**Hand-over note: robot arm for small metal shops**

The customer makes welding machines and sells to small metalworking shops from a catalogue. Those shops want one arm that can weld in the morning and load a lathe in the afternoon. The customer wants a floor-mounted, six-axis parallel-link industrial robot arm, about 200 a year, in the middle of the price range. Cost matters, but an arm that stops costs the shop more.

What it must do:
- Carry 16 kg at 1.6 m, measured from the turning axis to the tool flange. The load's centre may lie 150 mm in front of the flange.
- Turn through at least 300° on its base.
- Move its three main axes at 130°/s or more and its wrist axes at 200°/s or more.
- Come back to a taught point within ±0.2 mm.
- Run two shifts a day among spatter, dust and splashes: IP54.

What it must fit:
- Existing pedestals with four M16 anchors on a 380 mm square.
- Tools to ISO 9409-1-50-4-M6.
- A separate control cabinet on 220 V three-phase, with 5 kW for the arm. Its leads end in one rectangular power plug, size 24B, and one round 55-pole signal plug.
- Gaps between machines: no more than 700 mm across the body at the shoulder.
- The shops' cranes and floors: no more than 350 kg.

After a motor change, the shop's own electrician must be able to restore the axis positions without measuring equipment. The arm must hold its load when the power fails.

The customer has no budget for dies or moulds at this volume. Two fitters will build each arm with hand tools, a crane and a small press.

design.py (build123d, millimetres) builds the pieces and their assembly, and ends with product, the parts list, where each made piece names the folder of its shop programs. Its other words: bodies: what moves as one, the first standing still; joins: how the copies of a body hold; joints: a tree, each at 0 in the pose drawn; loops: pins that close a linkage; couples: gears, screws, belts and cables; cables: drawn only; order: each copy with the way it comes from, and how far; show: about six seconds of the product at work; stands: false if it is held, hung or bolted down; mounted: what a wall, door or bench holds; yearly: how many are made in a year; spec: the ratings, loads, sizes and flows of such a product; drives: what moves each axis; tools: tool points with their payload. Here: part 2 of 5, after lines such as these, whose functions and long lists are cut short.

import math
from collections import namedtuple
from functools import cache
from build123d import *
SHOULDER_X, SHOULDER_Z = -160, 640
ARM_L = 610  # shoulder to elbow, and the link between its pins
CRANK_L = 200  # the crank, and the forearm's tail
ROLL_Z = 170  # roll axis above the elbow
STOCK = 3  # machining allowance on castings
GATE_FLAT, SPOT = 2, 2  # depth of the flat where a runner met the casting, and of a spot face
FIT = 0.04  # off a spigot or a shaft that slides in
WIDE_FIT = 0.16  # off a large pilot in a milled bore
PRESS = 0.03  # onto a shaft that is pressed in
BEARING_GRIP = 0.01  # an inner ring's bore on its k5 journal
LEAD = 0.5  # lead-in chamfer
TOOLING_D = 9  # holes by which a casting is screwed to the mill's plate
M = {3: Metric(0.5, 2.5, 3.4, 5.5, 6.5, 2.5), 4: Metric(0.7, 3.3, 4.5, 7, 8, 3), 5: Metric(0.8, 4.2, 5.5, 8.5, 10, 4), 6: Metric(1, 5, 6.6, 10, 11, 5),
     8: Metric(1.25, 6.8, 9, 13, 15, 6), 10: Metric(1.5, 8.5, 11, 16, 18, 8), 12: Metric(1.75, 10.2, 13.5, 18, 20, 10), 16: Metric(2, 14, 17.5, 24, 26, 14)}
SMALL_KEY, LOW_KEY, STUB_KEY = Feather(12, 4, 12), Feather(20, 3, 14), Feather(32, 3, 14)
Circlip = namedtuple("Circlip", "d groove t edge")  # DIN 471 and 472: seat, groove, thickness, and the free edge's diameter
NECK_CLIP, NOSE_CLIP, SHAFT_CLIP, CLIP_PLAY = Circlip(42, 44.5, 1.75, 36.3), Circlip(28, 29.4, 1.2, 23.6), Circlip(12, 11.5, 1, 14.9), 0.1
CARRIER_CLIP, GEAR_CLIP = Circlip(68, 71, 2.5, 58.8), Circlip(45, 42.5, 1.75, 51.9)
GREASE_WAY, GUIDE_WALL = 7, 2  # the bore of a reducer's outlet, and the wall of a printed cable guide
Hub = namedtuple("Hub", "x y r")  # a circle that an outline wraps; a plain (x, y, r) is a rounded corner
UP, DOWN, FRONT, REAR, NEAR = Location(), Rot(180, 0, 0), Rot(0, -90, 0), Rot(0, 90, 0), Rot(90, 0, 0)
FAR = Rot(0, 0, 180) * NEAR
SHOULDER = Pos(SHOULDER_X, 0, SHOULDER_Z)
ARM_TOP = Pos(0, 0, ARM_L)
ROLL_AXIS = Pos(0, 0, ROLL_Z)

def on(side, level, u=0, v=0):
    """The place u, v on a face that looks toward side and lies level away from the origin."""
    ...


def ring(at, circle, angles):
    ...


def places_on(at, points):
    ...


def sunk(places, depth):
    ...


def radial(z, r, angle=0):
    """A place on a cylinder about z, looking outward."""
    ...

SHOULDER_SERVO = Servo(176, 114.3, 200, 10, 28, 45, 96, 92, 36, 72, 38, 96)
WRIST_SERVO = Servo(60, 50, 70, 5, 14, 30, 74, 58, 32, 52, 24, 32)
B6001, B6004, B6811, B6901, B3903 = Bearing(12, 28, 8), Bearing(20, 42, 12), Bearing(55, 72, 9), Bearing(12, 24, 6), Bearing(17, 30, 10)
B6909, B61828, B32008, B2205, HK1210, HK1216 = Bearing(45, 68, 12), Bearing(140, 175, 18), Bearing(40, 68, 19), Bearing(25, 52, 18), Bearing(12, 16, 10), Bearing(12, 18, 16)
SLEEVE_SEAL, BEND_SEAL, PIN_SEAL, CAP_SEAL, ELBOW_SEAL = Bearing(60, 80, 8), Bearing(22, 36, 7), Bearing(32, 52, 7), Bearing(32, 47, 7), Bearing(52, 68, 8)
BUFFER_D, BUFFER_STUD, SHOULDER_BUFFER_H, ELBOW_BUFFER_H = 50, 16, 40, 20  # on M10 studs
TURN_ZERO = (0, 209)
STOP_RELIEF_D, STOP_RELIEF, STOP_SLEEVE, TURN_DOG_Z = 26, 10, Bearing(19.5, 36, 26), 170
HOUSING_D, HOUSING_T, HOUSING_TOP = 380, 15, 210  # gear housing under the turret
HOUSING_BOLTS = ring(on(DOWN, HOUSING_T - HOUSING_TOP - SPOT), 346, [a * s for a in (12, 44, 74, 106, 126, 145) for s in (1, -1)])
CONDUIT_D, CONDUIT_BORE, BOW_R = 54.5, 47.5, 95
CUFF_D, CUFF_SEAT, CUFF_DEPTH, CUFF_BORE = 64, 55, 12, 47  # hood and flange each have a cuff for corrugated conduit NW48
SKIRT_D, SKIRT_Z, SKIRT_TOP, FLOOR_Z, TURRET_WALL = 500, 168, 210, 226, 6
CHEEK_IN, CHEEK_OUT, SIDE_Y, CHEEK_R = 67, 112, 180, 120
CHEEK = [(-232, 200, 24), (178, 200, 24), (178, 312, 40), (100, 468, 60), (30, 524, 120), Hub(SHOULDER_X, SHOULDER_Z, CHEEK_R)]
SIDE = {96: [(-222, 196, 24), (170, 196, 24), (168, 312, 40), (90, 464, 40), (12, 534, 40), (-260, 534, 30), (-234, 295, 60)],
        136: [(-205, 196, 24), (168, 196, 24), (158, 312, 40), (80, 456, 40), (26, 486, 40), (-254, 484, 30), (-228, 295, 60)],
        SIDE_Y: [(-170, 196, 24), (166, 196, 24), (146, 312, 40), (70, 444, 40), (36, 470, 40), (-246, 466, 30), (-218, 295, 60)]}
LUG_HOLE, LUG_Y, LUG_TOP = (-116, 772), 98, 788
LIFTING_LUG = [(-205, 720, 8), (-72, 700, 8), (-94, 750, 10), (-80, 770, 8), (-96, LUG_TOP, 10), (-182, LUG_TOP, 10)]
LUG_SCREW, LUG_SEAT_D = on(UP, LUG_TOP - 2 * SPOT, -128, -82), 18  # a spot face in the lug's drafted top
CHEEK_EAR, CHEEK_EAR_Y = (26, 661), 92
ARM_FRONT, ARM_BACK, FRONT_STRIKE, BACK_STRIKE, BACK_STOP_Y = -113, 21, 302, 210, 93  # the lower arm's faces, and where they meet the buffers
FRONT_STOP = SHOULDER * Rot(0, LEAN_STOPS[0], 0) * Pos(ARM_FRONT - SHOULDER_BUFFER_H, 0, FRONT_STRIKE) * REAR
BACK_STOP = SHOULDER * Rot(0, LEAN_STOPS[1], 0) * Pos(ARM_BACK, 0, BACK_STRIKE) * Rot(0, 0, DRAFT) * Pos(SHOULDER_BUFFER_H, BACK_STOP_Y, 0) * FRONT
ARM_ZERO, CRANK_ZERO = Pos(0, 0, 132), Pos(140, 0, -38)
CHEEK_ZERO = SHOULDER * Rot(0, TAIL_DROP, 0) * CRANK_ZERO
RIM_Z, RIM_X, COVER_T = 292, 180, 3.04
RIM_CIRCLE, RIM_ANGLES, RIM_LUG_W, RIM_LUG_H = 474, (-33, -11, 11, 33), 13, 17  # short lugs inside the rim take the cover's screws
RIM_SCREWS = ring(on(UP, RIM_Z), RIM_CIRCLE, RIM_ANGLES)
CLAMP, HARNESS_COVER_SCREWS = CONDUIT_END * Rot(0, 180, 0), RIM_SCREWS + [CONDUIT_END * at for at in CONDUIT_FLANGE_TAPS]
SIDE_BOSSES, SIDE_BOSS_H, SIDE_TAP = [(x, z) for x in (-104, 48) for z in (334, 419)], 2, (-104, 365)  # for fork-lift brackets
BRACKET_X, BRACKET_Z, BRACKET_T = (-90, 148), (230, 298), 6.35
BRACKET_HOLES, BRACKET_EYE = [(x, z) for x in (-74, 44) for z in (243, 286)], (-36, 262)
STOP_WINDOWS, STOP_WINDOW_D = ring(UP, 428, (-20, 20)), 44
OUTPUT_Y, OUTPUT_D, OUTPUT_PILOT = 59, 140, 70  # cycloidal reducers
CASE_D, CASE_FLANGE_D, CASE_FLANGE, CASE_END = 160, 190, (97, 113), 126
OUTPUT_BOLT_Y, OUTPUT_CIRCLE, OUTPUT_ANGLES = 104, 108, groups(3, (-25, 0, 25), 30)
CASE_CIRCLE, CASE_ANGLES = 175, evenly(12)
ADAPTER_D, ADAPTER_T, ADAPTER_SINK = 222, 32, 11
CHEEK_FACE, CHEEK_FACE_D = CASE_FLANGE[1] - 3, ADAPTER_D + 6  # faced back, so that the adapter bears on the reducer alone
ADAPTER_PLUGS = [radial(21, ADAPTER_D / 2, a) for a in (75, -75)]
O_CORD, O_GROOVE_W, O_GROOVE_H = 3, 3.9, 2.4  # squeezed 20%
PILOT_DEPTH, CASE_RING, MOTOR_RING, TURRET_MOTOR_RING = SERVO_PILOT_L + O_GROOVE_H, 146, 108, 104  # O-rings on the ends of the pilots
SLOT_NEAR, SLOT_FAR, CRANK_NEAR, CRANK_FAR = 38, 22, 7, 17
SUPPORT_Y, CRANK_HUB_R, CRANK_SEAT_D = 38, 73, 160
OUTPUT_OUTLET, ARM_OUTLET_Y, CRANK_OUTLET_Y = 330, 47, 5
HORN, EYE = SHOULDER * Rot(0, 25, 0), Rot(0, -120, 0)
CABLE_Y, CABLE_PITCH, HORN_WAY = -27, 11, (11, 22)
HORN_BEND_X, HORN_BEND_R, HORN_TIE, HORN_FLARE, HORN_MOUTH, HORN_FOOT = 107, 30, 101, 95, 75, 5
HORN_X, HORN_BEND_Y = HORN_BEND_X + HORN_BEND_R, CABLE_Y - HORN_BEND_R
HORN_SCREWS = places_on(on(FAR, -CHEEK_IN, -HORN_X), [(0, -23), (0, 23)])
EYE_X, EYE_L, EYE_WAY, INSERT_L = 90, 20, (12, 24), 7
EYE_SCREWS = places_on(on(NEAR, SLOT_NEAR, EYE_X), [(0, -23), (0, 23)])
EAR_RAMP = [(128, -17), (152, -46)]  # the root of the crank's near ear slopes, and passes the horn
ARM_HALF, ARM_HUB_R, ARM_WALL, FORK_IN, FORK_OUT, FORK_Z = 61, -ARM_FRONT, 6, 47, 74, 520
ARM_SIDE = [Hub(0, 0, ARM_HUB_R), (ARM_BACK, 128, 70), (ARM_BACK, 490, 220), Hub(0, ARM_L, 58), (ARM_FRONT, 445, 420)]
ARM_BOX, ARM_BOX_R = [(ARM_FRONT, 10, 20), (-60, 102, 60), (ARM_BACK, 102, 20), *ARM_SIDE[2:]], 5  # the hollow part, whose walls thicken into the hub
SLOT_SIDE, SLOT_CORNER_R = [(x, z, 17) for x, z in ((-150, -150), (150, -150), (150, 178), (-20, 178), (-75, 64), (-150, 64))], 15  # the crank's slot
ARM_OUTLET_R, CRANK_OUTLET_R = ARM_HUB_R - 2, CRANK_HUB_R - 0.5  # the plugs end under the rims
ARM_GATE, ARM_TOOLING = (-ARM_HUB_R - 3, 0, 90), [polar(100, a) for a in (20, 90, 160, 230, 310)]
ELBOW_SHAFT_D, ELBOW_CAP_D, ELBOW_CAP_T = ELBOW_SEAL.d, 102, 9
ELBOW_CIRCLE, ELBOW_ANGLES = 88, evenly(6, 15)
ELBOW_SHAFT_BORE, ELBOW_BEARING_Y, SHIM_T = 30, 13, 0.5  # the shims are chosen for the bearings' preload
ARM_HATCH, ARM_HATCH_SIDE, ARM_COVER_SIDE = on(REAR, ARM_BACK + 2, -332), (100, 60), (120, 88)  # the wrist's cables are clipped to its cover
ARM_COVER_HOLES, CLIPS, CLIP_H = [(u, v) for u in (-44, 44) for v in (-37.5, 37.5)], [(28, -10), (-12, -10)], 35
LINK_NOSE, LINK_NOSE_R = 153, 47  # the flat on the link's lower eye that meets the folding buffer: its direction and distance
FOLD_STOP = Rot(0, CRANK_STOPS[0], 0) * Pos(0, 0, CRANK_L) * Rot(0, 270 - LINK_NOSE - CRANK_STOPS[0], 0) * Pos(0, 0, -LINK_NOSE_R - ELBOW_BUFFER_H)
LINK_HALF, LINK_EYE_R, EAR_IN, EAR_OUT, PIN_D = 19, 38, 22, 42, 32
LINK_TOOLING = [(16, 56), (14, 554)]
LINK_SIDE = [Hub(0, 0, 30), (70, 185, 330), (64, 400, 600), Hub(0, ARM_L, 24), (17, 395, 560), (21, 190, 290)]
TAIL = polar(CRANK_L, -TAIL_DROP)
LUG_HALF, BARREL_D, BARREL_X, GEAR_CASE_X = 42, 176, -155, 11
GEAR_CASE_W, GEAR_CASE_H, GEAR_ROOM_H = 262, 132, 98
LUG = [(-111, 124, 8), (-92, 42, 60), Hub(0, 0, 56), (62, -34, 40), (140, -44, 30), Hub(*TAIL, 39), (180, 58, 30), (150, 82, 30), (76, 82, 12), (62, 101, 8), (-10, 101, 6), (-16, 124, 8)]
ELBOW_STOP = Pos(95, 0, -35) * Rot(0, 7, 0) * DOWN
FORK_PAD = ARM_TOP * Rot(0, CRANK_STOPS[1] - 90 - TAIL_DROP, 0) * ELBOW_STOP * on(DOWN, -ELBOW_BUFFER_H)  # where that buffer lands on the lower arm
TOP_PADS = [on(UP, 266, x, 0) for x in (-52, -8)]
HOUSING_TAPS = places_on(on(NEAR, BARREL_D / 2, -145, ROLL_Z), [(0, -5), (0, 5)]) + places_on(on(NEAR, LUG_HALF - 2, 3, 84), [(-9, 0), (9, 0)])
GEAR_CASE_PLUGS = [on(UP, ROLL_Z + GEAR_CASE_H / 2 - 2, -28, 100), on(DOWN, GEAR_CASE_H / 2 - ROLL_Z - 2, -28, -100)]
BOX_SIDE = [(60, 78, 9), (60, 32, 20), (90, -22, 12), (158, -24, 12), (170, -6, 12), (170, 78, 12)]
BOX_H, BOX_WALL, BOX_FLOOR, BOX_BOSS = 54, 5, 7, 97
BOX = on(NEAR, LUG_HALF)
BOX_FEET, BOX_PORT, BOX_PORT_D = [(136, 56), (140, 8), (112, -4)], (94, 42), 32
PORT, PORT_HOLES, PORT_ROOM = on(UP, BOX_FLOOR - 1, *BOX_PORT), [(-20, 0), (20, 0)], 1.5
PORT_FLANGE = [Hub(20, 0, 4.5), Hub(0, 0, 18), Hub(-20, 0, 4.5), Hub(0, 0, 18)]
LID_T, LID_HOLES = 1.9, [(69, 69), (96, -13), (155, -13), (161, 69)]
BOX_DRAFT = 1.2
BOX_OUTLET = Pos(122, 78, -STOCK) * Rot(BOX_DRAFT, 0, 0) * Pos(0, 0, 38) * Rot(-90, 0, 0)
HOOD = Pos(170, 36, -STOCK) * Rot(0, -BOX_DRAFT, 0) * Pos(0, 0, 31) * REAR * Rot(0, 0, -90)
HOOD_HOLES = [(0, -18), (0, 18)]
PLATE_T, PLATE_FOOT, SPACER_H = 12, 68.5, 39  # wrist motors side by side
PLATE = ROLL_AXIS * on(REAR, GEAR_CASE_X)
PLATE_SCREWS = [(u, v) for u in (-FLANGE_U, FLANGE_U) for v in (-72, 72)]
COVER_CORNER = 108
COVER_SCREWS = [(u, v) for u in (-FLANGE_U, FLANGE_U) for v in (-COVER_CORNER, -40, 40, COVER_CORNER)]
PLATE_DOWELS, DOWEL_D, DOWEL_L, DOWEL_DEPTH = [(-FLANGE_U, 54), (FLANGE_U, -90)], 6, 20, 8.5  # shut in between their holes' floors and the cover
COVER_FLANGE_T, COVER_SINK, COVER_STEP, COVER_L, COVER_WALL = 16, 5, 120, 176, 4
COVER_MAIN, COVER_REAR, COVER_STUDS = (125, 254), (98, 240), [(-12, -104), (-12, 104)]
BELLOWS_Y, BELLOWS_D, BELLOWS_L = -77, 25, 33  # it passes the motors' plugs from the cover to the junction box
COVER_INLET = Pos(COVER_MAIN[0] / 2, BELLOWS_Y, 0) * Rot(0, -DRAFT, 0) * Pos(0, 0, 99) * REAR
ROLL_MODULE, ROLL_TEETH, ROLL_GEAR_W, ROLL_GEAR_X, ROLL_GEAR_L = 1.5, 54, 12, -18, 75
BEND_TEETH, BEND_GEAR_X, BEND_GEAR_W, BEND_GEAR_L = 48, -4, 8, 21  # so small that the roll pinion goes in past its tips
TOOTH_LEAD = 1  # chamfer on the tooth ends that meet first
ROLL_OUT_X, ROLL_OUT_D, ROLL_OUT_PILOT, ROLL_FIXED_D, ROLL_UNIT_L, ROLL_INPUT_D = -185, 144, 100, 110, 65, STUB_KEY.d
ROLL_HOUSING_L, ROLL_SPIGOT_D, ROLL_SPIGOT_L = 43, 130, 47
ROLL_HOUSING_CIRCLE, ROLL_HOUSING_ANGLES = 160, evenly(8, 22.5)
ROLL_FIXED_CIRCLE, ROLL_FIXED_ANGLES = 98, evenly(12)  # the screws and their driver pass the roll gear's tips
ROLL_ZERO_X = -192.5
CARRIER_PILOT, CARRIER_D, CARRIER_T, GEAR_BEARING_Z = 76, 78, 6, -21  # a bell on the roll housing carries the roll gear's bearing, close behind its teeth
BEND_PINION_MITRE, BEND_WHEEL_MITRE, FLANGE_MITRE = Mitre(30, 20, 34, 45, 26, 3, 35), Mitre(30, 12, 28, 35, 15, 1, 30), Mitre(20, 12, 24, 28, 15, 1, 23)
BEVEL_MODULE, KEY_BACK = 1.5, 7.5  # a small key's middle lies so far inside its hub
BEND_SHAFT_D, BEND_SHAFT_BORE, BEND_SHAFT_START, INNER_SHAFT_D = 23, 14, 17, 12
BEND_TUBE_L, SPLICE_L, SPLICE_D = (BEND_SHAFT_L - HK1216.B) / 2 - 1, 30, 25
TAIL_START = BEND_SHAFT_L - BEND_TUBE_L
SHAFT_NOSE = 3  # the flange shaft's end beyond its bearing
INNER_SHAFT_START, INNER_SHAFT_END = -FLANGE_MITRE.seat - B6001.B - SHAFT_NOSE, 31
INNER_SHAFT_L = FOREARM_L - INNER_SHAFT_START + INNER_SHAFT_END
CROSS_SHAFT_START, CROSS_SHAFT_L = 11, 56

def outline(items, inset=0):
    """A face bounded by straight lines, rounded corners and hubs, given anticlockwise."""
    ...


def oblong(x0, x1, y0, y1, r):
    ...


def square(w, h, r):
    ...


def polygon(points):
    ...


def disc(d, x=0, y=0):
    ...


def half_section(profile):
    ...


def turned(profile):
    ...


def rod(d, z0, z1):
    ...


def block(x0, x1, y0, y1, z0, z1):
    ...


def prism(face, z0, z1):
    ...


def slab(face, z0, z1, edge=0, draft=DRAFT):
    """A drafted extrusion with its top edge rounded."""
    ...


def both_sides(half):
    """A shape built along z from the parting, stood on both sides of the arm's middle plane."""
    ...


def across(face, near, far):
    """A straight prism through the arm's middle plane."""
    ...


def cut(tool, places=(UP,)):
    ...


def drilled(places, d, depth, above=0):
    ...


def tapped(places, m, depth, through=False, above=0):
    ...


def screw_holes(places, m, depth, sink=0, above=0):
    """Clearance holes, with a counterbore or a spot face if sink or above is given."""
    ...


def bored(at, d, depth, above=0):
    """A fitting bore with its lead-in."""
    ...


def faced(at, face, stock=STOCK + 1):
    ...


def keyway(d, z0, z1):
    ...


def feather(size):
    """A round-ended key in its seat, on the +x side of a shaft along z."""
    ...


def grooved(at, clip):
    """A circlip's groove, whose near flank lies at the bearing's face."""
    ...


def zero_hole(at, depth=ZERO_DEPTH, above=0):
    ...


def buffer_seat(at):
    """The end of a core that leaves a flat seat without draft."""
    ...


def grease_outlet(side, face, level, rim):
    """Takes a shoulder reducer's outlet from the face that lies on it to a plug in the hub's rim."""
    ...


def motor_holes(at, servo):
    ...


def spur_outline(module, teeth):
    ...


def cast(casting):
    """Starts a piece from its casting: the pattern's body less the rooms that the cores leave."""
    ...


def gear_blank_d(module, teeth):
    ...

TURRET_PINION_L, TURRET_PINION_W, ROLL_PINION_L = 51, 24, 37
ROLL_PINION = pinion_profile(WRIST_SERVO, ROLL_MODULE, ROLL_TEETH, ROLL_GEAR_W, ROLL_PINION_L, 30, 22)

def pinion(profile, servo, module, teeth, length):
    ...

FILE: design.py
# ================================================================ turret
@cache
def turret_casting():
    wall, inner = TURRET_WALL, CHEEK_IN + TURRET_WALL
    side = Solid.make_loft([Pos(0, 0, y) * outline(points).outer_wire() for y, points in SIDE.items()], ruled=True)
    side = side.fillet(12, side.faces().sort_by(Axis.Z)[-1].edges())
    web = [(-207, 215, 2), (-197, 215, 2), (-197, 356, 4), (-207, 356, 4)]
    stop = slab(outline([(-246, 200, 4), (-198, 200, 4), (-198, 336, 4), (-207, 336, 5), (-246, 286, 6)]), 0, 27, 2)
    back_stop = slab(outline([(-62, 640, 3), (-14, 528, 3), (60, 640, 3)]), CHEEK_IN - 1, CHEEK_IN + 8)
    back_seat = slab(outline([(-86, 659, 3), (-76, 616, 10), (-22, 524, 4), (-8, 532, 4), (-50, 612, 10), (-28, 630, 3), (-32, 642, 3)]), CHEEK_IN - 1, BACK_STOP_Y + 26)
    rim_lug = oblong((RIM_CIRCLE - RIM_LUG_W) / 2, SKIRT_D / 2 + wall, -RIM_LUG_W / 2, RIM_LUG_W / 2, 6)
    with BuildPart() as body:
        add(both_sides(slab(outline(CHEEK), 0, CHEEK_OUT, 16)))
        add(both_sides(side))
        add(turned([(0, SKIRT_Z - 6), (SKIRT_D, SKIRT_Z - 6), (SKIRT_D, SKIRT_TOP, 3), (HOUSING_D + 10, SKIRT_TOP + 5), (0, SKIRT_TOP + 5)]))
        add(rod(SKIRT_D, SKIRT_Z, RIM_Z + 6) & prism(outline([(140, -SIDE_Y + 6, 2), (300, -SIDE_Y + 14, 2), (300, SIDE_Y - 14, 2), (140, SIDE_Y - 6, 2)]), 0, 400))
        add(both_sides(slab(outline(LIFTING_LUG), 0, LUG_Y, 4)))
        cut(slab(oblong(137, 147, 762, LUG_TOP + 5, 3), 0, 7, draft=10), [on(FAR, -LUG_Y - 1)])
        add(NEAR * slab(outline([Hub(-70, 620, 42), Hub(*CHEEK_EAR, 21)]), 0, CHEEK_EAR_Y, 4))
        add([FAR * back_stop, FAR * back_seat])
        add(both_sides(stop))
        add([boss for x, z in SIDE_BOSSES for boss in both_sides(slab(disc(40, x, z), SIDE_Y - 3, SIDE_Y + SIDE_BOSS_H, draft=20))])
        add(NEAR * slab(outline([(-180, 219, 3), (-136, 243, 4), (-94, 240, 4), (-94, 299, 4), (-176, 299, 4), (-176, 274, 4), (-209, 274, 4)]), 110, SIDE_Y + 4))
    with BuildPart() as gap:
        add(block(-330, RIM_X + 18, -CHEEK_IN, CHEEK_IN, FLOOR_Z, 830))
        add(block(RIM_X, 290, -SIDE_Y - 20, SIDE_Y + 20, RIM_Z, RIM_Z + 40))
        add(rod(SKIRT_D - 2 * wall, SKIRT_TOP + 1, RIM_Z + 9).cut(rod(HOUSING_D + 26, 0, FLOOR_Z)) & block(RIM_X, 300, 14 - SIDE_Y, SIDE_Y - 14, 0, 400))
        cut(prism(rim_lug, RIM_Z - RIM_LUG_H, RIM_Z), [Rot(0, 0, a) for a in RIM_ANGLES])
        cut(across(outline(web), 80, 80))
        add(both_sides(stop), mode=Mode.SUBTRACT)
        add([buffer_seat(at) for at in (FRONT_STOP, BACK_STOP)])
        add(NEAR * Pos(SHOULDER_X, SHOULDER_Z) * rod(CASE_D - 2 * STOCK, -160, 160))
        add(SHOULDER * NEAR * (rod(220, -89, 89).cut(rod(194, -89, 89)) & block(-120, 120, 32, 120, -99, 99)))  # lightens the hubs
        add(HORN * on(NEAR, CHEEK_IN, HORN_X) * prism(horn_section(GUIDE_WALL + 3.5), -1, wall + 1))
    with BuildPart() as under:
        add(turned([(0, 120), (SKIRT_D + 40, 120), (SKIRT_D + 40, SKIRT_Z), (SKIRT_D - 2 * wall - 2, SKIRT_Z), (SKIRT_D - 2 * wall - 2, SKIRT_TOP - 7, 5), (HOUSING_D + 14, SKIRT_TOP - 5), (HOUSING_D + 12, SKIRT_TOP - 7),
                    (HOUSING_D - 2 * STOCK, SKIRT_TOP - 7), (HOUSING_D - 2 * STOCK, SKIRT_TOP - STOCK), (316, SKIRT_TOP - STOCK), (316, FLOOR_Z + 1), (0, FLOOR_Z + 1)]))
        add(prism(oblong(-189, -100, -CHEEK_IN + 0.5, CHEEK_IN - 0.5, 6), 190, FLOOR_Z + 1))
        cut(prism(oblong(193, SKIRT_D / 2, -12, 12, 4), TURN_DOG_Z, SKIRT_TOP))  # the dog of the axis 1 stop, and its root
        cut(turned([(394, 197), (464, 197, 6), (464, TURN_DOG_Z), (SKIRT_D, TURN_DOG_Z), (SKIRT_D, SKIRT_TOP), (394, SKIRT_TOP)]) & block(0, SKIRT_D, -40, 40, 0, SKIRT_TOP))
        add([at * rod(STOP_WINDOW_D, SKIRT_TOP - 12, FLOOR_Z + 1) for at in STOP_WINDOWS])
    with BuildPart() as hollow:
        rows = [Pos(0, 0, y) * outline(SIDE[row], wall + more).outer_wire() for y, row, more in ((inner, 96, 0), (98, 96, 1), (132, 136, 1), (SIDE_Y - wall, SIDE_Y, 0))]
        add(Solid.make_loft(rows, ruled=True))
        add(prism(outline([(-248, 480, 9), (44, 480, 9), (-52, 660, 9), (-268, 620, 9)]), inner, CHEEK_OUT - wall - 4))
        cut(Pos(SHOULDER_X, SHOULDER_Z) * rod(CASE_FLANGE_D + 16, 0, 200))
        cut(block(-300, 300, 100, FLOOR_Z, 0, 200))
        cut(rod(26, SIDE_Y - 18, SIDE_Y), places_on(UP, SIDE_BOSSES))
        add(prism(outline([(-110, 246, 24), (132, 246, 24), (132, 320, 24), (70, 440, 24), (-110, 440, 24)]), CHEEK_IN - 20, inner + 5))
        add(prism(oblong(-190, -54, 452, 530, 20), 128, SIDE_Y + 30))  # the scoop for the motor's leads
    near, far = both_sides(hollow.part)
    return body.part, [gap.part, under.part, near, far.cut(CHEEK_ZERO * FAR * rod(16, 0, CHEEK_OUT))]


@cache
def make_turret():
    casting = turret_casting()
    with BuildPart() as turret:
        cast(casting)
        bored(on(DOWN, -HOUSING_TOP), HOUSING_D, 0, above=7)
        tapped(sunk(HOUSING_BOLTS, HOUSING_T - SPOT), 10, FLOOR_Z - HOUSING_TOP + 1, through=True)
        for side in (NEAR, FAR):
            seat = SHOULDER * on(side, CASE_FLANGE[0])
            faced(SHOULDER * on(side, CHEEK_FACE), disc(CHEEK_FACE_D))
            drilled([seat], CASE_FLANGE_D + 2, 0, above=20)
            bored(seat, CASE_D, CASE_FLANGE[0] - CHEEK_IN + 1)
            tapped(ring(seat, CASE_CIRCLE, CASE_ANGLES), 8, 20)
        bosses = places_on(on(NEAR, SIDE_Y + SIDE_BOSS_H), SIDE_BOSSES) + places_on(on(FAR, SIDE_Y + SIDE_BOSS_H), [(-x, z) for x, z in SIDE_BOSSES])
        tapped(bosses, 10, 21, through=True)
        tapped(places_on(on(NEAR, SIDE_Y), BRACKET_HOLES), 6, TURRET_WALL + 1, through=True)
        tapped([on(NEAR, SIDE_Y, *SIDE_TAP)], 5, TURRET_WALL + 1, through=True)
        tapped([on(NEAR, CHEEK_EAR_Y, *CHEEK_EAR)], 8, CHEEK_EAR_Y - CHEEK_IN, through=True)
        faced(LUG_SCREW, disc(LUG_SEAT_D))
        tapped([LUG_SCREW], 8, 13)
        tapped([FRONT_STOP, BACK_STOP], 10, BUFFER_STUD + 3, above=1)
        zero_hole(SHOULDER * ARM_ZERO * on(FAR, LUG_Y), LUG_Y - CHEEK_IN)
        zero_hole(CHEEK_ZERO * on(FAR, CHEEK_OUT), CHEEK_OUT - CHEEK_IN)
        zero_hole(on(UP, SKIRT_TOP + 5, *TURN_ZERO), 14)
        tapped(RIM_SCREWS, 5, 10)
        drilled([on(NEAR, LUG_Y, *LUG_HOLE)], TOOLING_D, 2 * LUG_Y)
        tapped([HORN * at for at in HORN_SCREWS], 5, TURRET_WALL, through=True)
    return turret.part


def horn_section(more, wider=0):
    thick, wide = HORN_WAY
    return square(thick + 2 * more, wide + 2 * more + wider, 5 + more)


def horn_run(more):
    """The horn's way, grown by more: a funnel in the cheek's wall, a quarter turn, and a trumpet that opens to a radius of 50."""
    entry, bend = on(NEAR, CHEEK_IN, HORN_X), on(NEAR, -HORN_BEND_Y, HORN_X)
    along = lambda x: Pos(x, CABLE_Y, 0) * Rot(0, 0, 90) * NEAR
    flare = [along(x) * horn_section(more, (HORN_FLARE - x) ** 2 / 50) for x in (HORN_FLARE, (HORN_FLARE + HORN_MOUTH) / 2, HORN_MOUTH)]
    with BuildPart() as run:
        loft([entry * horn_section(more), entry * Pos(0, 0, TURRET_WALL) * horn_section(more + 1.5)])
        extrude(bend * horn_section(more), CHEEK_IN + HORN_BEND_Y, dir=(0, -1, 0))
        revolve(bend * horn_section(more), Axis((HORN_BEND_X, HORN_BEND_Y, 0), (0, 0, 1)), 90)
        extrude(flare[0], HORN_BEND_X - HORN_FLARE, dir=(1, 0, 0))
        loft(flare)
    return run.part


TIE_W, TIE_T = 4.8, 1.3


@cache
def make_cable_horn():
    outside, way = horn_run(GUIDE_WALL), horn_run(0)
    with BuildPart() as horn:
        add(outside)
        extrude(on(FAR, -CHEEK_IN, -HORN_X) * square(26, 60, 6), HORN_FOOT, dir=(0, 1, 0))
        add(way, mode=Mode.SUBTRACT)
        cut(block(HORN_TIE - 3, HORN_TIE + 3, CABLE_Y + 2, 0, -20, 20))  # here a tie presses the cables onto the way's floor
        screw_holes(sunk(HORN_SCREWS, -HORN_FOOT), 5, HORN_FOOT)
    return horn.part


@cache
def make_harness_cover():
    slot = CUFF_D / 2 + 0.5
    with BuildPart() as cover:
        with BuildSketch():
            Circle(SKIRT_D / 2 - 1)
            add(oblong(RIM_X + 2, 300, -200, 200, 2), mode=Mode.INTERSECT)
            add([oblong(90, RIM_X + 20, *span, 8) for span in ((3 - CHEEK_IN, -slot), (slot, CHEEK_IN - 3))])
            add(outline([Hub(0, 0, slot), Hub(2 * BOW_R, 0, slot)]), mode=Mode.SUBTRACT)  # it lifts off past the conduit
        extrude(amount=COVER_T)
        screw_holes([Pos(0, 0, COVER_T - RIM_Z) * at for at in HARNESS_COVER_SCREWS], 5, COVER_T)
    return cover.part


@cache
def make_turret_bracket():
    with BuildPart() as bracket:
        extrude(oblong(*BRACKET_X, *BRACKET_Z, 4), BRACKET_T)
        screw_holes(places_on(on(UP, BRACKET_T), BRACKET_HOLES), 6, BRACKET_T)
        drilled([on(UP, BRACKET_T, *BRACKET_EYE)], 14, BRACKET_T)
    return bracket.part


ADAPTER_RECESS, ADAPTER_BORE = CASE_END - CASE_FLANGE[1], 96
MOTOR_ADAPTER = [(CASE_D, 0, LEAD), (ADAPTER_D, 0, 1), (ADAPTER_D, ADAPTER_T, 3), (SHOULDER_SERVO.pilot, ADAPTER_T, LEAD), (SHOULDER_SERVO.pilot, ADAPTER_T - PILOT_DEPTH), (ADAPTER_BORE, ADAPTER_T - PILOT_DEPTH),
                 (ADAPTER_BORE, ADAPTER_RECESS + O_GROOVE_H), (CASE_RING + 2 * O_CORD + 0.4, ADAPTER_RECESS + O_GROOVE_H), (CASE_RING + 2 * O_CORD + 0.4, ADAPTER_RECESS + 0.3), (CASE_D, ADAPTER_RECESS + 0.3)]

@cache
def make_motor_adapter():
    with BuildPart() as adapter:
        revolve(half_section(MOTOR_ADAPTER), Axis.Z)
        top = on(UP, ADAPTER_T)
        screw_holes(ring(top, CASE_CIRCLE, CASE_ANGLES), 8, ADAPTER_T, ADAPTER_SINK)
        tapped(motor_holes(top, SHOULDER_SERVO), 10, 18)
        tapped(ADAPTER_PLUGS, 10, 12, above=1)
        drilled(ADAPTER_PLUGS, M[10].drill, (ADAPTER_D - ADAPTER_BORE) / 2 + 2)  # grease way
    return adapter.part


# ================================================================ lower arm, crank and link
@cache
def lower_arm_casting():
    pad = [Pos(0, 0, y) * outline([(-54 + k, low, 9), (16 - k, low, 9), Hub(0, ARM_L, 55 - k / 3)]).outer_wire() for y, low, k in ((ARM_HALF - 14, 452, 0), (FORK_OUT + STOCK, 535, 6))]
    gate_pad = Pos(ARM_GATE) * FRONT * slab(square(44, 42, 8), -5, 1, draft=45)
    with BuildPart() as body:
        add(both_sides(slab(outline(ARM_SIDE), 0, ARM_HALF, 12)))
        add(both_sides(Solid.make_loft(pad, ruled=True) & slab(outline(ARM_SIDE, 0.5), 0, 90)))
        add([gate_pad & half for half in both_sides(slab(oblong(ARM_GATE[0], 0, 0, ARM_L, 3), 0, ARM_HALF))])  # its flanks slope, so that its milled flat has no square edge
        # the seat of the folding buffer, the rim of the hatch and the lug that meets the back stop
        add(both_sides(slab(outline([(15, 180, 2), (22, 180, 2), (47, 230, 4), (15, 256, 2)]), 0, 26)))
        add(both_sides(slab(oblong(10, ARM_BACK + 4, 269, 395, 3), 0, 47)))
        add(FAR * slab(outline([(-ARM_BACK, BACK_STRIKE - 28, 4), (-6, BACK_STRIKE - 28, 4), (20, BACK_STRIKE + 28, 8), (-ARM_BACK, BACK_STRIKE + 28, 4)]), 0, BACK_STOP_Y + 25))
    with BuildPart() as room:
        inner = across(outline(ARM_BOX, ARM_WALL + 1), ARM_HALF - ARM_WALL, ARM_HALF - ARM_WALL)
        add(inner.fillet(ARM_BOX_R, inner.faces().filter_by(Axis.Y).edges()) & block(-200, 200, -99, 99, 0, FORK_Z - 35))
        cut(prism(square(300, 300, 5).cut(oblong(-120, -2, -42, 36, 14)), BACK_STRIKE - 4, BACK_STRIKE + 4))  # ribs behind the stops
        cut(block(ARM_FRONT, ARM_FRONT + 35, -ARM_HALF, ARM_HALF, FRONT_STRIKE - ARM_WALL / 2, FRONT_STRIKE + ARM_WALL / 2))
        cut(rod(22, -28, 0), [FOLD_STOP])
        slot = across(outline(SLOT_SIDE), SLOT_NEAR, SLOT_FAR)
        add(slot.fillet(SLOT_CORNER_R, slot.faces().filter_by(Axis.Y).edges()))
        add([buffer_seat(FOLD_STOP), ARM_HATCH * prism(square(*ARM_HATCH_SIDE, 14), -15, 0), ARM_HATCH * prism(square(132, 100, 4), 0, 25)])
        add([across(oblong(-130, 100, FORK_Z, 710, 5), FORK_IN, FORK_IN), FORK_PAD * block(-40, 30, -FORK_IN, FORK_IN, 0, 60)])
        add(across(oblong(-88, -14, 440, 560, 5), 36, 36) & across(outline(ARM_SIDE, ARM_WALL + 1), 40, 40))
        add(across(oblong(-93, -30, 40, 160, 5), SLOT_NEAR, SLOT_FAR - 3))
        add(FAR * rod(B61828.D - 12, 0, 100))
        add(NEAR * rod(OUTPUT_PILOT - 2 * STOCK, 0, 100))
        add(ARM_TOP * NEAR * rod(ELBOW_SHAFT_D - 2 * STOCK, -110, 110))
    return body.part, [room.part]


@cache
def make_lower_arm():
    casting, seat = lower_arm_casting(), on(NEAR, OUTPUT_Y)
    with BuildPart() as arm:
        cast(casting)
        faced(seat, disc(OUTPUT_D + 6))
        faced(Pos(ARM_GATE) * on(FRONT, -GATE_FLAT), disc(80))
        drilled(places_on(on(NEAR, ARM_HALF), ARM_TOOLING), TOOLING_D, 2 * ARM_HALF)
        bored(seat, OUTPUT_PILOT, OUTPUT_Y - SLOT_NEAR + 1)
        tapped(ring(seat, OUTPUT_CIRCLE, OUTPUT_ANGLES), 12, OUTPUT_Y - SLOT_NEAR + 1, through=True)
        bored(on(FAR, ARM_HALF), B61828.seat, ARM_HALF - SUPPORT_Y)
        tapped(places_on(ARM_HATCH, ARM_COVER_HOLES), 5, 10, through=True)
        tapped([FOLD_STOP], 10, BUFFER_STUD + 3, above=1)
        zero_hole(ARM_ZERO * on(FAR, ARM_HALF))
        screw_holes([EYE * at for at in sunk(EYE_SCREWS, SLOT_NEAR - ARM_HALF)], 5, ARM_HALF - SLOT_NEAR)
        grease_outlet(NEAR, OUTPUT_Y, ARM_OUTLET_Y, ARM_OUTLET_R)
        for side in (NEAR, FAR):
            face = ARM_TOP * on(side, FORK_OUT)
            faced(face, square(130, 200, 5))
            bored(face, ELBOW_SHAFT_D, FORK_OUT - FORK_IN + 1)
            tapped(ring(face, ELBOW_CIRCLE, ELBOW_ANGLES), 6, 14)
    return arm.part


@cache
def make_cable_eye():
    thick, wide = EYE_WAY
    along = lambda x: Pos(EYE_X + x, CABLE_Y, 0) * Rot(0, 0, 90) * NEAR
    ends = -EYE_L / 2, EYE_L / 2
    with BuildPart() as eye:
        extrude(along(ends[0]) * oblong(-SLOT_NEAR - CABLE_Y, thick / 2 + 4, -wide / 2 - 5, wide / 2 + 5, 4), EYE_L, dir=(1, 0, 0))
        extrude(on(FAR, -SLOT_NEAR, -EYE_X) * square(EYE_L, 60, 6), INSERT_L + 4, dir=(0, 1, 0))
        loft([along(x) * square(thick + 0.3 * abs(x), wide + 0.5 * abs(x), 5.5) for x in (ends[0], 0, ends[1])], mode=Mode.SUBTRACT)
        drilled(EYE_SCREWS, 6, INSERT_L + 2)
    return eye.part


@cache
def make_arm_cover():
    with BuildPart() as cover:
        extrude(square(*ARM_COVER_SIDE, 10), COVER_T)
        screw_holes(places_on(on(UP, COVER_T), ARM_COVER_HOLES + CLIPS), 5, COVER_T)
    return cover.part


@cache
def crank_casting():
    web = outline([Hub(0, 0, CRANK_HUB_R), (150, -58, 40), (168, -20, 8), (105, 18, 60)])
    ears = outline([(126, -14, 12), (120, -60, 12), Hub(CRANK_L, 0, 37)])
    with BuildPart() as body:
        add(NEAR * slab(web, 0, CRANK_NEAR, 4))
        add((NEAR * slab(web, 0, CRANK_FAR + STOCK)).mirror(Plane.XZ))
        add(both_sides(slab(ears, 0, EAR_OUT + STOCK)))
        cut(prism(polygon([*EAR_RAMP, (100, EAR_RAMP[1][1]), (100, EAR_RAMP[0][1])]), -80, 40))
    slot = outline([(162, -90, 5), (270, -90, 5), (270, 70, 5), (92, 70, 5), (92, 30, 5), (141, -2, 14)])
    return body.part, [across(slot, EAR_IN, EAR_IN), NEAR * rod(OUTPUT_PILOT - 2 * STOCK, -50, 60)]


@cache
def make_crank():
    casting, seat = crank_casting(), on(FAR, CRANK_FAR)
    with BuildPart() as crank:
        cast(casting)
        faced(seat, disc(CRANK_SEAT_D))
        faced(on(FRONT, CRANK_HUB_R - GATE_FLAT), disc(80))
        bored(seat, OUTPUT_PILOT, CRANK_FAR + CRANK_NEAR + 1)
        tapped(ring(seat, OUTPUT_CIRCLE, OUTPUT_ANGLES), 12, CRANK_FAR + CRANK_NEAR + 1, through=True)
        for side in (NEAR, FAR):
            ear = Pos(CRANK_L, 0, 0) * on(side, EAR_OUT)
            faced(ear, disc(220))
            bored(ear, PIN_D, EAR_OUT)
        zero_hole(CRANK_ZERO * on(FAR, EAR_OUT))
        grease_outlet(FAR, CRANK_FAR, CRANK_OUTLET_Y, CRANK_OUTLET_R)
    return crank.part


HUB_L, HUB_BORE = OUTPUT_Y - CRANK_FAR, 56
HUB_JOURNAL = SUPPORT_Y + B61828.B + 1 - CRANK_FAR  # the support bearing floats on it: the near reducer locates the arm
CRANK_HUB = [(HUB_BORE, -5, LEAD), (OUTPUT_PILOT - FIT, -5, LEAD), (OUTPUT_PILOT - FIT, 0), (B61828.d - FIT, 0, 1), (B61828.d - FIT, HUB_JOURNAL), (B61828.d + 8, HUB_JOURNAL),
             (B61828.d + 8, HUB_L, LEAD), (OUTPUT_PILOT, HUB_L, LEAD), (OUTPUT_PILOT, HUB_L - 7), (HUB_BORE, HUB_L - 7)]


@cache
def make_crank_hub():
    with BuildPart() as hub:
        revolve(half_section(CRANK_HUB), Axis.Z)
        screw_holes(ring(on(UP, HUB_L), OUTPUT_CIRCLE, OUTPUT_ANGLES), 12, HUB_L)
        drilled(ring(on(UP, HUB_L), OUTPUT_CIRCLE, [OUTPUT_OUTLET]), GREASE_WAY, HUB_L)
    return hub.part


@cache
def link_casting():
    with BuildPart() as body:
        add(both_sides(slab(outline(LINK_SIDE), 0, LINK_HALF - 2, 7)))
        add([eye for z in (0, ARM_L) for eye in both_sides(slab(disc(2 * LINK_EYE_R, 0, z), 0, LINK_HALF + STOCK))])
        add(both_sides(slab(outline([(-12, 540, 5), (38, 532, 5), (26, 600, 5), (-26, 600, 5)]), 0, LINK_HALF - 0.5, 4)))
        add(both_sides(Rot(0, 0, LINK_NOSE) * slab(oblong(28, LINK_NOSE_R, -25, 25, 3), 0, LINK_HALF - 0.5)))
    return body.part, [Pos(0, 0, z) * NEAR * rod(CAP_SEAL.D - 2 * STOCK, -50, 50) for z in (0, ARM_L)]


@cache
def make_link():
    casting = link_casting()
    with BuildPart() as link:
        cast(casting)
        faced(on(DOWN, LINK_EYE_R - GATE_FLAT), disc(80))
        drilled(places_on(on(NEAR, LINK_HALF), LINK_TOOLING), M[6].clear, 2 * LINK_HALF)
        for eye in (UP, ARM_TOP):
            for side in (NEAR, FAR):
                faced(eye * on(side, LINK_HALF), disc(2 * LINK_EYE_R + 4))
            bored(eye * on(NEAR, LINK_HALF), B2205.seat, LINK_HALF + B2205.B / 2)
            bored(eye * on(FAR, LINK_HALF), CAP_SEAL.D, LINK_HALF)
    return link.part


PIN_END, PIN_HEAD = -B2205.B / 2 - 12, EAR_OUT + 8
LINK_PIN = [(0, PIN_END), (B2205.d, PIN_END, 1), (B2205.d, B2205.B / 2), (PIN_D + 2 * PRESS, B2205.B / 2, LEAD), (PIN_D + 2 * PRESS, EAR_OUT), (72, EAR_OUT, LEAD), (72, PIN_HEAD - 4, 1),
            (58, PIN_HEAD - 4), (58, PIN_HEAD, 1.5), (0, PIN_HEAD)]
CAP_SEAT = PIN_HEAD - 11
LINK_CAP = [(B2205.d + FIT, B2205.B / 2, LEAD), (PIN_D - FIT, B2205.B / 2, LEAD), (PIN_D - FIT, EAR_OUT + 0.3), (56, EAR_OUT + 0.3, LEAD), (56, PIN_HEAD, 1.5), (M[10].sink, PIN_HEAD, LEAD),
            (M[10].sink, CAP_SEAT), (M[10].clear, CAP_SEAT), (M[10].clear, 2 - PIN_END), (B2205.d + FIT, 2 - PIN_END)]
PIN_THREAD = 20


@cache
def make_link_pin():
    with BuildPart() as pin:
        revolve(half_section(LINK_PIN), Axis.Z)
        tapped([on(DOWN, -PIN_END)], 10, PIN_THREAD)
    return pin.part


@cache
def make_link_cap():
    with BuildPart() as cap:
        revolve(half_section(LINK_CAP), Axis.Z)
    return cap.part


ELBOW_SHOULDER = ELBOW_BEARING_Y + B32008.B + SHIM_T
ELBOW_JOURNAL = B32008.d - BEARING_GRIP  # ground to h5 and paired with its 32008 cone: a push fit without play, which still lets a shim be changed
ELBOW_RELIEF_AT, ELBOW_RELIEF = on(DOWN, -ELBOW_SHOULDER), Circlip(ELBOW_SHAFT_D, 39.4, 2 - CLIP_PLAY, ELBOW_SHAFT_D)  # the wheel's run-out, cut like a circlip's groove
ELBOW_SHAFT = [(0, FORK_OUT), (ELBOW_SHAFT_BORE, FORK_OUT), (ELBOW_SHAFT_BORE, ELBOW_BEARING_Y, LEAD), (ELBOW_JOURNAL, ELBOW_BEARING_Y, 1), (ELBOW_JOURNAL, ELBOW_SHOULDER),
               (ELBOW_SHAFT_D - FIT, ELBOW_SHOULDER, 1), (ELBOW_SHAFT_D - FIT, FORK_OUT), (ELBOW_CAP_D, FORK_OUT, LEAD), (ELBOW_CAP_D, FORK_OUT + ELBOW_CAP_T, 1), (74, FORK_OUT + ELBOW_CAP_T), (72, FORK_OUT + 2 * ELBOW_CAP_T, 2), (0, FORK_OUT + 2 * ELBOW_CAP_T)]


@cache
def make_elbow_shaft():
    with BuildPart() as shaft:
        revolve(half_section(ELBOW_SHAFT), Axis.Z)
        grooved(ELBOW_RELIEF_AT, ELBOW_RELIEF)
        screw_holes(ring(on(UP, FORK_OUT + ELBOW_CAP_T), ELBOW_CIRCLE, ELBOW_ANGLES), 6, ELBOW_CAP_T, 5)
    return shaft.part


# ================================================================ elbow housing and wrist drives
@cache
def elbow_housing_casting():
    half, rear = GEAR_CASE_W / 2, GEAR_CASE_X + STOCK
    case = slab(oblong(-92, rear + 30, ROLL_Z - GEAR_CASE_H / 2 - 2, ROLL_Z + GEAR_CASE_H / 2 + 2, 6), 0, half)
    case = case.cut(Pos(-58, 0, half) * Rot(0, -58, 0) * block(-150, 50, 0, 400, 0, 80))
    case = case.fillet(5, [e for e in case.edges() if e.center().Z > half - 1 and e.center().X < rear])
    with BuildPart() as body:
        add(ROLL_AXIS * REAR * rod(BARREL_D, BARREL_X - STOCK, rear))
        add(both_sides(case & block(-200, rear, 0, 400, 0, 200)))
        add(both_sides(slab(outline(LUG), 0, LUG_HALF - 2, 5)))
        add(both_sides(slab(disc(98), 0, LUG_HALF + STOCK)))
        add(both_sides(slab(disc(76, *TAIL), 0, EAR_OUT + STOCK)))
        add(NEAR * slab(outline(BOX_SIDE, 4), 20, LUG_HALF + STOCK))
        add([pad for at in TOP_PADS for pad in both_sides(slab(oblong(at.position.X - 17, at.position.X + 17, 225, at.position.Z, 5), 0, 26, 3))])
    with BuildPart() as chamber:
        add(ROLL_AXIS * REAR * turned([(0, BARREL_X - 40), (BARREL_D + 30, BARREL_X - 40), (BARREL_D + 30, BARREL_X - STOCK), (ROLL_SPIGOT_D - 2 * STOCK, BARREL_X - STOCK), (ROLL_SPIGOT_D - 2 * STOCK, BARREL_X + 26),
                                       (BARREL_D - 20, BARREL_X + 36), (BARREL_D - 20, -48), (GEAR_ROOM_H - 4, -26), (0, -26)]))
        add(ROLL_AXIS * REAR * Solid.make_loft([Pos(0, 0, x) * square(GEAR_ROOM_H, w, 14).outer_wire() for x, w in ((-84, 150), (-53, 2 * half - 12), (rear + 5, 2 * half - 12))], ruled=True))
        add(block(rear, rear + 36, -half - 15, half + 15, ROLL_Z - PLATE_FOOT, ROLL_Z + 105))
    with BuildPart() as duct:
        add(across(outline([(-130, -75, 8), (14, -75, 8), (14, -24, 8), (126, -16, 10), (140, 0, 20), (184, 6, 8), (171, 54, 14), (146, 70, 12), (-50, 70, 20), (-80, 47, 10), (-130, 47, 8)]), 22, 22))
        cut(NEAR * rod(86, -50, 50))
        add(on(NEAR, 0, *BOX_PORT) * rod(BOX_PORT_D, 0, 80))
    slot = outline([(112, -120, 5), (270, -120, 5), (270, 30, 5), (215, -6, 20), (150, -14, 30), (132, -50, 5), (112, -50, 5)])
    return body.part, [chamber.part, duct.part, across(slot, EAR_IN, EAR_IN), buffer_seat(ELBOW_STOP), NEAR * rod(B32008.D - 10, -80, 80)]


@cache
def make_elbow_housing():
    casting, front = elbow_housing_casting(), ROLL_AXIS * on(FRONT, -BARREL_X)
    with BuildPart() as housing:
        cast(casting)
        faced(front, disc(BARREL_D + 10))
        bored(front, ROLL_SPIGOT_D, 36)
        tapped(ring(front, ROLL_HOUSING_CIRCLE, ROLL_HOUSING_ANGLES), 6, 16)
        faced(PLATE, oblong(-110, PLATE_FOOT, -150, 150, 2))
        tapped(places_on(PLATE, PLATE_SCREWS + COVER_SCREWS), 5, 14)
        drilled(places_on(PLATE, PLATE_DOWELS), DOWEL_D - 0.02, DOWEL_DEPTH)
        for side in (NEAR, FAR):
            face, ear = on(side, LUG_HALF), Pos(TAIL[0], 0, TAIL[1]) * on(side, EAR_OUT)
            faced(face, disc(104))
            bored(face, B32008.seat, LUG_HALF - ELBOW_BEARING_Y)
            faced(ear, disc(84))
            bored(ear, PIN_D, EAR_OUT)
        faced(BOX, outline(BOX_SIDE))
        tapped(places_on(BOX, BOX_FEET), 6, 12)
        tapped(TOP_PADS, 8, 10, above=1)
        tapped([ELBOW_STOP], 10, 22, through=True, above=2)
        tapped(HOUSING_TAPS, 3, 5, above=1)
        tapped(GEAR_CASE_PLUGS, 10, 17, through=True, above=3)
    return housing.part


@cache
def junction_box_casting():
    with BuildPart() as pocket:
        add(prism(outline(BOX_SIDE, BOX_WALL + 1), BOX_FLOOR, BOX_H + 30))
        cut(rod(15, 0, BOX_H + 8), places_on(UP, LID_HOLES))
        add(Pos(*BOX_PORT) * rod(BOX_PORT_D, -30, 20))
    return slab(outline(BOX_SIDE), -STOCK, BOX_H + STOCK, draft=BOX_DRAFT).fuse(slab(oblong(61, 83, 66, BOX_BOSS, 6), -STOCK, 38, 3)), [pocket.part]


@cache
def make_junction_box():
    casting = junction_box_casting()
    with BuildPart() as box:
        cast(casting)
        faced(DOWN, disc(500))
        faced(on(UP, BOX_H), disc(500))
        screw_holes(places_on(on(UP, BOX_FLOOR - 1), BOX_FEET), 6, BOX_FLOOR, above=2)
        faced(PORT, outline(PORT_FLANGE, -PORT_ROOM), 2)
        tapped(places_on(PORT, PORT_HOLES), 4, BOX_FLOOR, through=True)
        tapped(places_on(on(UP, BOX_H), LID_HOLES), 4, 9)
        drilled([BOX_OUTLET], BELLOWS_D, 8, above=1)
        tapped(places_on(HOOD, HOOD_HOLES), 4, 7, through=True, above=1)
        drilled([HOOD], 14, 7, above=1)
    return box.part


@cache
def make_junction_lid():
    with BuildPart() as lid:
        extrude(outline(BOX_SIDE, 1.2), LID_T)
        screw_holes(places_on(on(UP, LID_T), LID_HOLES), 4, LID_T)
    return lid.part


MOTOR_SEATS = [on(UP, PLATE_T, 0, ROLL_MODULE * teeth) for teeth in (-ROLL_TEETH, 0, BEND_TEETH)]  # roll, flange, bend
PLATE_SIDE = (GEAR_CASE_H - 2, GEAR_CASE_W, 8)


@cache
def make_motor_plate():
    with BuildPart() as plate:
        extrude(square(*PLATE_SIDE), PLATE_T)
        top = on(UP, PLATE_T)
        for seat in MOTOR_SEATS:
            bored(seat, WRIST_SERVO.pilot, PLATE_T)
            tapped(motor_holes(seat, WRIST_SERVO), 5, PLATE_T, through=True)
        screw_holes(places_on(top, PLATE_SCREWS), 5, PLATE_T, 6)
        screw_holes(places_on(top, COVER_SCREWS), 5, PLATE_T)
        drilled(places_on(top, PLATE_DOWELS), DOWEL_D + 0.02, PLATE_T)
    return plate.part


MOTOR_SPACER = [(40, -4, LEAD), (WRIST_SERVO.pilot - FIT, -4, LEAD), (WRIST_SERVO.pilot - FIT, 0), (82, 0, LEAD), (82, SPACER_H, LEAD), (WRIST_SERVO.pilot, SPACER_H, LEAD), (WRIST_SERVO.pilot, SPACER_H - 5), (40, SPACER_H - 5)]


@cache
def make_motor_spacer():
    with BuildPart() as spacer:
        revolve(half_section(MOTOR_SPACER), Axis.Z)
        screw_holes(motor_holes(on(UP, SPACER_H), WRIST_SERVO), 5, SPACER_H)
    return spacer.part


@cache
def motor_cover_casting():
    wall, main, rear = COVER_WALL, COVER_MAIN, COVER_REAR
    bosses = [Pos(u + math.copysign(20, u), v + math.copysign(20, v) * (abs(v) == COVER_CORNER)) * square(66, 26 + 40 * (abs(v) == COVER_CORNER), 12.5) for u, v in COVER_SCREWS]
    with BuildPart() as body:
        add(slab(square(*PLATE_SIDE), -STOCK, COVER_FLANGE_T, 3))
        add(slab(square(*main, 12), 0, COVER_STEP, 5))
        add(slab(square(*rear, 14), COVER_STEP - 10, COVER_L, 7))
        add([slab(oblong(u - 6, u + 6, v - 6, v + 6, 4.5), 0, top, 1) for u, top in ((24, COVER_STEP - 12), (44, COVER_STEP - 8)) for v in (7 - GEAR_CASE_W / 2, GEAR_CASE_W / 2 - 7)])
        add([slab(disc(13, *p), COVER_L - 1, COVER_L + 4, 1.5, 5) for p in COVER_STUDS])
        cut(slab(disc(18), 0, COVER_STEP + 2 - COVER_FLANGE_T), places_on(on(DOWN, -COVER_STEP - 2), COVER_SCREWS))  # flutes for the screws
    with BuildPart() as room:
        add(slab(square(*[size - 2 * wall for size in main], 8), -STOCK, COVER_STEP - wall, 3))
        add(slab(square(rear[0] - 2 * wall - 2, rear[1] - 2 * wall, 10), COVER_STEP - 10, COVER_L - wall, 3))
        add([on(DOWN, wall - COVER_STEP - 1) * slab(boss, 0, COVER_STEP - wall + 1 + STOCK) for boss in bosses], mode=Mode.SUBTRACT)
        add(slab(square(*[size - 2 * wall for size in main], 8), STOCK, 32, draft=5).mirror(Plane.XY))
    return body.part, [room.part]


@cache
def make_motor_cover():
    casting = motor_cover_casting()
    with BuildPart() as cover:
        cast(casting)
        faced(DOWN, disc(400))
        screw_holes(places_on(on(UP, COVER_FLANGE_T), COVER_SCREWS), 5, COVER_FLANGE_T, COVER_SINK, above=1)
        drilled([COVER_INLET], BELLOWS_D, 6, above=1)
    return cover.part


ROLL_FLOOR = BARREL_X - ROLL_OUT_X - ROLL_UNIT_L
ROLL_HOUSING = [(CARRIER_PILOT, -ROLL_SPIGOT_L, LEAD), (ROLL_SPIGOT_D - 8, -ROLL_SPIGOT_L, 1), (ROLL_SPIGOT_D - 8, -24), (ROLL_SPIGOT_D - WIDE_FIT, -24, LEAD), (ROLL_SPIGOT_D - WIDE_FIT, 0), (BARREL_D, 0, 1), (BARREL_D, 27), (BARREL_D - 2, 28),
                (BARREL_D - 2, ROLL_HOUSING_L, 1), (ROLL_OUT_D + 2, ROLL_HOUSING_L, LEAD), (ROLL_OUT_D + 2, 6), (ROLL_FIXED_D, 6, LEAD), (ROLL_FIXED_D, ROLL_FLOOR), (CARRIER_PILOT, ROLL_FLOOR)]
ROLL_HOUSING_SINK = 20


@cache
def make_roll_housing():
    with BuildPart() as housing:
        revolve(half_section(ROLL_HOUSING), Axis.Z)
        screw_holes(ring(on(UP, ROLL_HOUSING_L), ROLL_HOUSING_CIRCLE, ROLL_HOUSING_ANGLES), 6, ROLL_HOUSING_L, ROLL_HOUSING_SINK)
        screw_holes(ring(on(UP, ROLL_FLOOR), ROLL_FIXED_CIRCLE, ROLL_FIXED_ANGLES), 6, ROLL_SPIGOT_L + ROLL_FLOOR)
        zero_hole(radial(BARREL_X - ROLL_ZERO_X, BARREL_D / 2), 17)
    return housing.part


# The z of the roll gear and its carrier runs back from the front of the teeth.
ROLL_TIP_D, ROLL_SEAL_Z = gear_blank_d(ROLL_MODULE, ROLL_TEETH), -7
GEAR_SHOULDER, GEAR_JOURNAL, ROLL_SEAL_FLOOR = GEAR_BEARING_Z + B6909.B, GEAR_BEARING_Z - 7, ROLL_SEAL_Z - BEND_SEAL.B
ROLL_GEAR = [(ROLL_INPUT_D, -ROLL_GEAR_L, LEAD), (43, -ROLL_GEAR_L, LEAD), (43, GEAR_JOURNAL), (B6909.d, GEAR_JOURNAL, LEAD), (B6909.d, GEAR_SHOULDER), (51, GEAR_SHOULDER), (51, 0), (ROLL_TIP_D, 0),
             (ROLL_TIP_D, ROLL_GEAR_W, TOOTH_LEAD), (B6004.seat, ROLL_GEAR_W, LEAD), (B6004.seat, 0), (BEND_SEAL.D, 0, LEAD), (BEND_SEAL.D, ROLL_SEAL_FLOOR), (ROLL_INPUT_D, ROLL_SEAL_FLOOR)]
CARRIER_FOOT, CARRIER_END = BARREL_X + ROLL_SPIGOT_L - ROLL_GEAR_X, -1.5
GEAR_CARRIER = [(70, CARRIER_FOOT - 5, LEAD), (CARRIER_PILOT - FIT, CARRIER_FOOT - 5, LEAD), (CARRIER_PILOT - FIT, CARRIER_FOOT), (ROLL_FIXED_D, CARRIER_FOOT, LEAD), (ROLL_FIXED_D, CARRIER_FOOT + CARRIER_T, LEAD),
                (CARRIER_D, CARRIER_FOOT + CARRIER_T), (CARRIER_D, CARRIER_END, LEAD), (B6909.seat, CARRIER_END, LEAD), (B6909.seat, GEAR_BEARING_Z), (62, GEAR_BEARING_Z), (62, GEAR_BEARING_Z - 4), (70, GEAR_BEARING_Z - 4)]
GEAR_CLIP_AT, CARRIER_CLIP_AT = on(DOWN, -GEAR_BEARING_Z), on(UP, GEAR_SHOULDER)


@cache
def make_roll_gear():
    with BuildPart() as gear:
        extrude(Pos(0, 0, -ROLL_GEAR_L) * spur_outline(ROLL_MODULE, ROLL_TEETH), ROLL_GEAR_L + ROLL_GEAR_W)
        revolve(half_section(ROLL_GEAR), Axis.Z, mode=Mode.INTERSECT)
        cut(keyway(ROLL_INPUT_D, -ROLL_GEAR_L, ROLL_SEAL_FLOOR))
        grooved(GEAR_CLIP_AT, GEAR_CLIP)
    return gear.part


@cache
def make_gear_carrier():
    with BuildPart() as carrier:
        revolve(half_section(GEAR_CARRIER), Axis.Z)
        grooved(CARRIER_CLIP_AT, CARRIER_CLIP)
        screw_holes(ring(on(UP, CARRIER_FOOT + CARRIER_T), ROLL_FIXED_CIRCLE, ROLL_FIXED_ANGLES), 6, CARRIER_T)
    return carrier.part


@cache
def make_roll_pinion():
    return pinion(ROLL_PINION, WRIST_SERVO, ROLL_MODULE, ROLL_TEETH, ROLL_PINION_L)


BEND_TIP_D, BEND_HUB_D = gear_blank_d(ROLL_MODULE, BEND_TEETH), 34
BEND_GEAR = [(B6004.d, 0, LEAD), (BEND_TIP_D, 0), (BEND_TIP_D, BEND_GEAR_W, TOOTH_LEAD), (BEND_HUB_D, BEND_GEAR_W), (BEND_HUB_D, BEND_GEAR_L, LEAD), (B6004.d, BEND_GEAR_L, LEAD)]
BEND_GEAR_SCREW = radial(BEND_GEAR_L - 4, BEND_HUB_D / 2)  # it stands outside the gear case's face
BEND_PINION_TEETH, BEND_PINION_L = (13, 24), WRIST_SERVO.shaft_l - 4 + 0.5

BEND_PINION = [(WRIST_SERVO.shaft, 0, LEAD), (30, 0, LEAD), (30, BEND_PINION_TEETH[0]), (BEND_TIP_D, BEND_PINION_TEETH[0]), (BEND_TIP_D, BEND_PINION_TEETH[1], TOOTH_LEAD), (24, BEND_PINION_TEETH[1]),
               (24, BEND_PINION_L, LEAD), (WRIST_SERVO.shaft, BEND_PINION_L)]


@cache
def make_bend_gear():
    with BuildPart() as gear:
        extrude(spur_outline(ROLL_MODULE, BEND_TEETH), BEND_GEAR_L)
        revolve(half_section(BEND_GEAR), Axis.Z, mode=Mode.INTERSECT)
        cut(keyway(B6004.d, 0, BEND_GEAR_L))
        tapped([BEND_GEAR_SCREW], 4, 9, through=True, above=1)
    return gear.part


@cache
def make_bend_pinion():
    return pinion(BEND_PINION, WRIST_SERVO, ROLL_MODULE, BEND_TEETH, BEND_PINION_L)


# ================================================================ forearm
# Each tube has a hardened, ground track for its lip seal, with a 15 degree lead-in. The rear journal slides in its bearing as the forearm warms.
FRONT_JOURNAL, REAR_JOURNAL = BEND_PINION_MITRE.seat + B6004.B - BEND_SHAFT_START, BEND_TUBE_L - BEND_GEAR_L - BEND_GEAR_X + ROLL_GEAR_X - 1
TRACK_L, TRACK_LEAD = 16, 2 * math.tan(math.radians(15))  # the lead-in's rise in diameter for each mm of length
FRONT_TRACK, REAR_TRACK = (FRONT_JOURNAL, FRONT_JOURNAL + TRACK_L), (REAR_JOURNAL - TRACK_L, REAR_JOURNAL)
NEEDLE_SEAT, NEEDLE_BORE, SPLICE_BORE = HK1210.B + 0.5, HK1210.D - PRESS, HK1216.D - PRESS
BEND_SHAFT = [(NEEDLE_BORE, 0, 0.3), (B6004.d, 0, LEAD), (B6004.d, FRONT_JOURNAL), (BEND_SEAL.d - TRACK_LEAD, FRONT_JOURNAL), (BEND_SEAL.d, FRONT_JOURNAL + 1), (BEND_SEAL.d, FRONT_TRACK[1]),
              (BEND_SHAFT_D, FRONT_TRACK[1] + 2), (BEND_SHAFT_D, BEND_TUBE_L - SPLICE_L, 0.3), (HK1216.D, BEND_TUBE_L - SPLICE_L), (HK1216.D, BEND_TUBE_L, LEAD), (BEND_SHAFT_BORE, BEND_TUBE_L, LEAD),
              (BEND_SHAFT_BORE, NEEDLE_SEAT), (NEEDLE_BORE, NEEDLE_SEAT)]
BEND_TAIL = [(BEND_SHAFT_BORE, 0, LEAD), (HK1216.D, 0, LEAD), (HK1216.D, SPLICE_L), (BEND_SHAFT_D, SPLICE_L, 0.3), (BEND_SHAFT_D, REAR_TRACK[0] - 2), (BEND_SEAL.d, REAR_TRACK[0]),
             (BEND_SEAL.d, REAR_JOURNAL - (BEND_SEAL.d - B6004.d + FIT) / TRACK_LEAD), (B6004.d - FIT, REAR_JOURNAL), (B6004.d - FIT, BEND_TUBE_L, LEAD), (BEND_SHAFT_BORE, BEND_TUBE_L, 0.3)]
SPLICE_SLEEVE_L = TAIL_START - BEND_TUBE_L + 2 * SPLICE_L
SHAFT_SLEEVE = [(SPLICE_BORE, 0, LEAD), (SPLICE_D, 0, LEAD), (SPLICE_D, SPLICE_SLEEVE_L, LEAD), (SPLICE_BORE, SPLICE_SLEEVE_L, LEAD)]
BEND_SHAFT_KEY, BEND_TAIL_KEY = Pos(0, 0, 19), Pos(0, 0, BEND_TUBE_L - 8.5)
FLANGE_SHAFT_KEYS = [Pos(0, 0, z) for z in (-INNER_SHAFT_START - FLANGE_MITRE.seat + KEY_BACK, INNER_SHAFT_L - KEY_BACK)]
CROSS_SHAFT_KEYS = [Pos(0, 0, z) for z in (FLANGE_MITRE.seat - CROSS_SHAFT_START - KEY_BACK, CROSS_SHAFT_L - KEY_BACK)]
SHAFT_CLIP_AT = on(DOWN, -SHAFT_NOSE)


@cache
def make_bend_shaft():
    with BuildPart() as shaft:
        revolve(half_section(BEND_SHAFT), Axis.Z)
        cut(feather(LOW_KEY), [BEND_SHAFT_KEY])
    return shaft.part
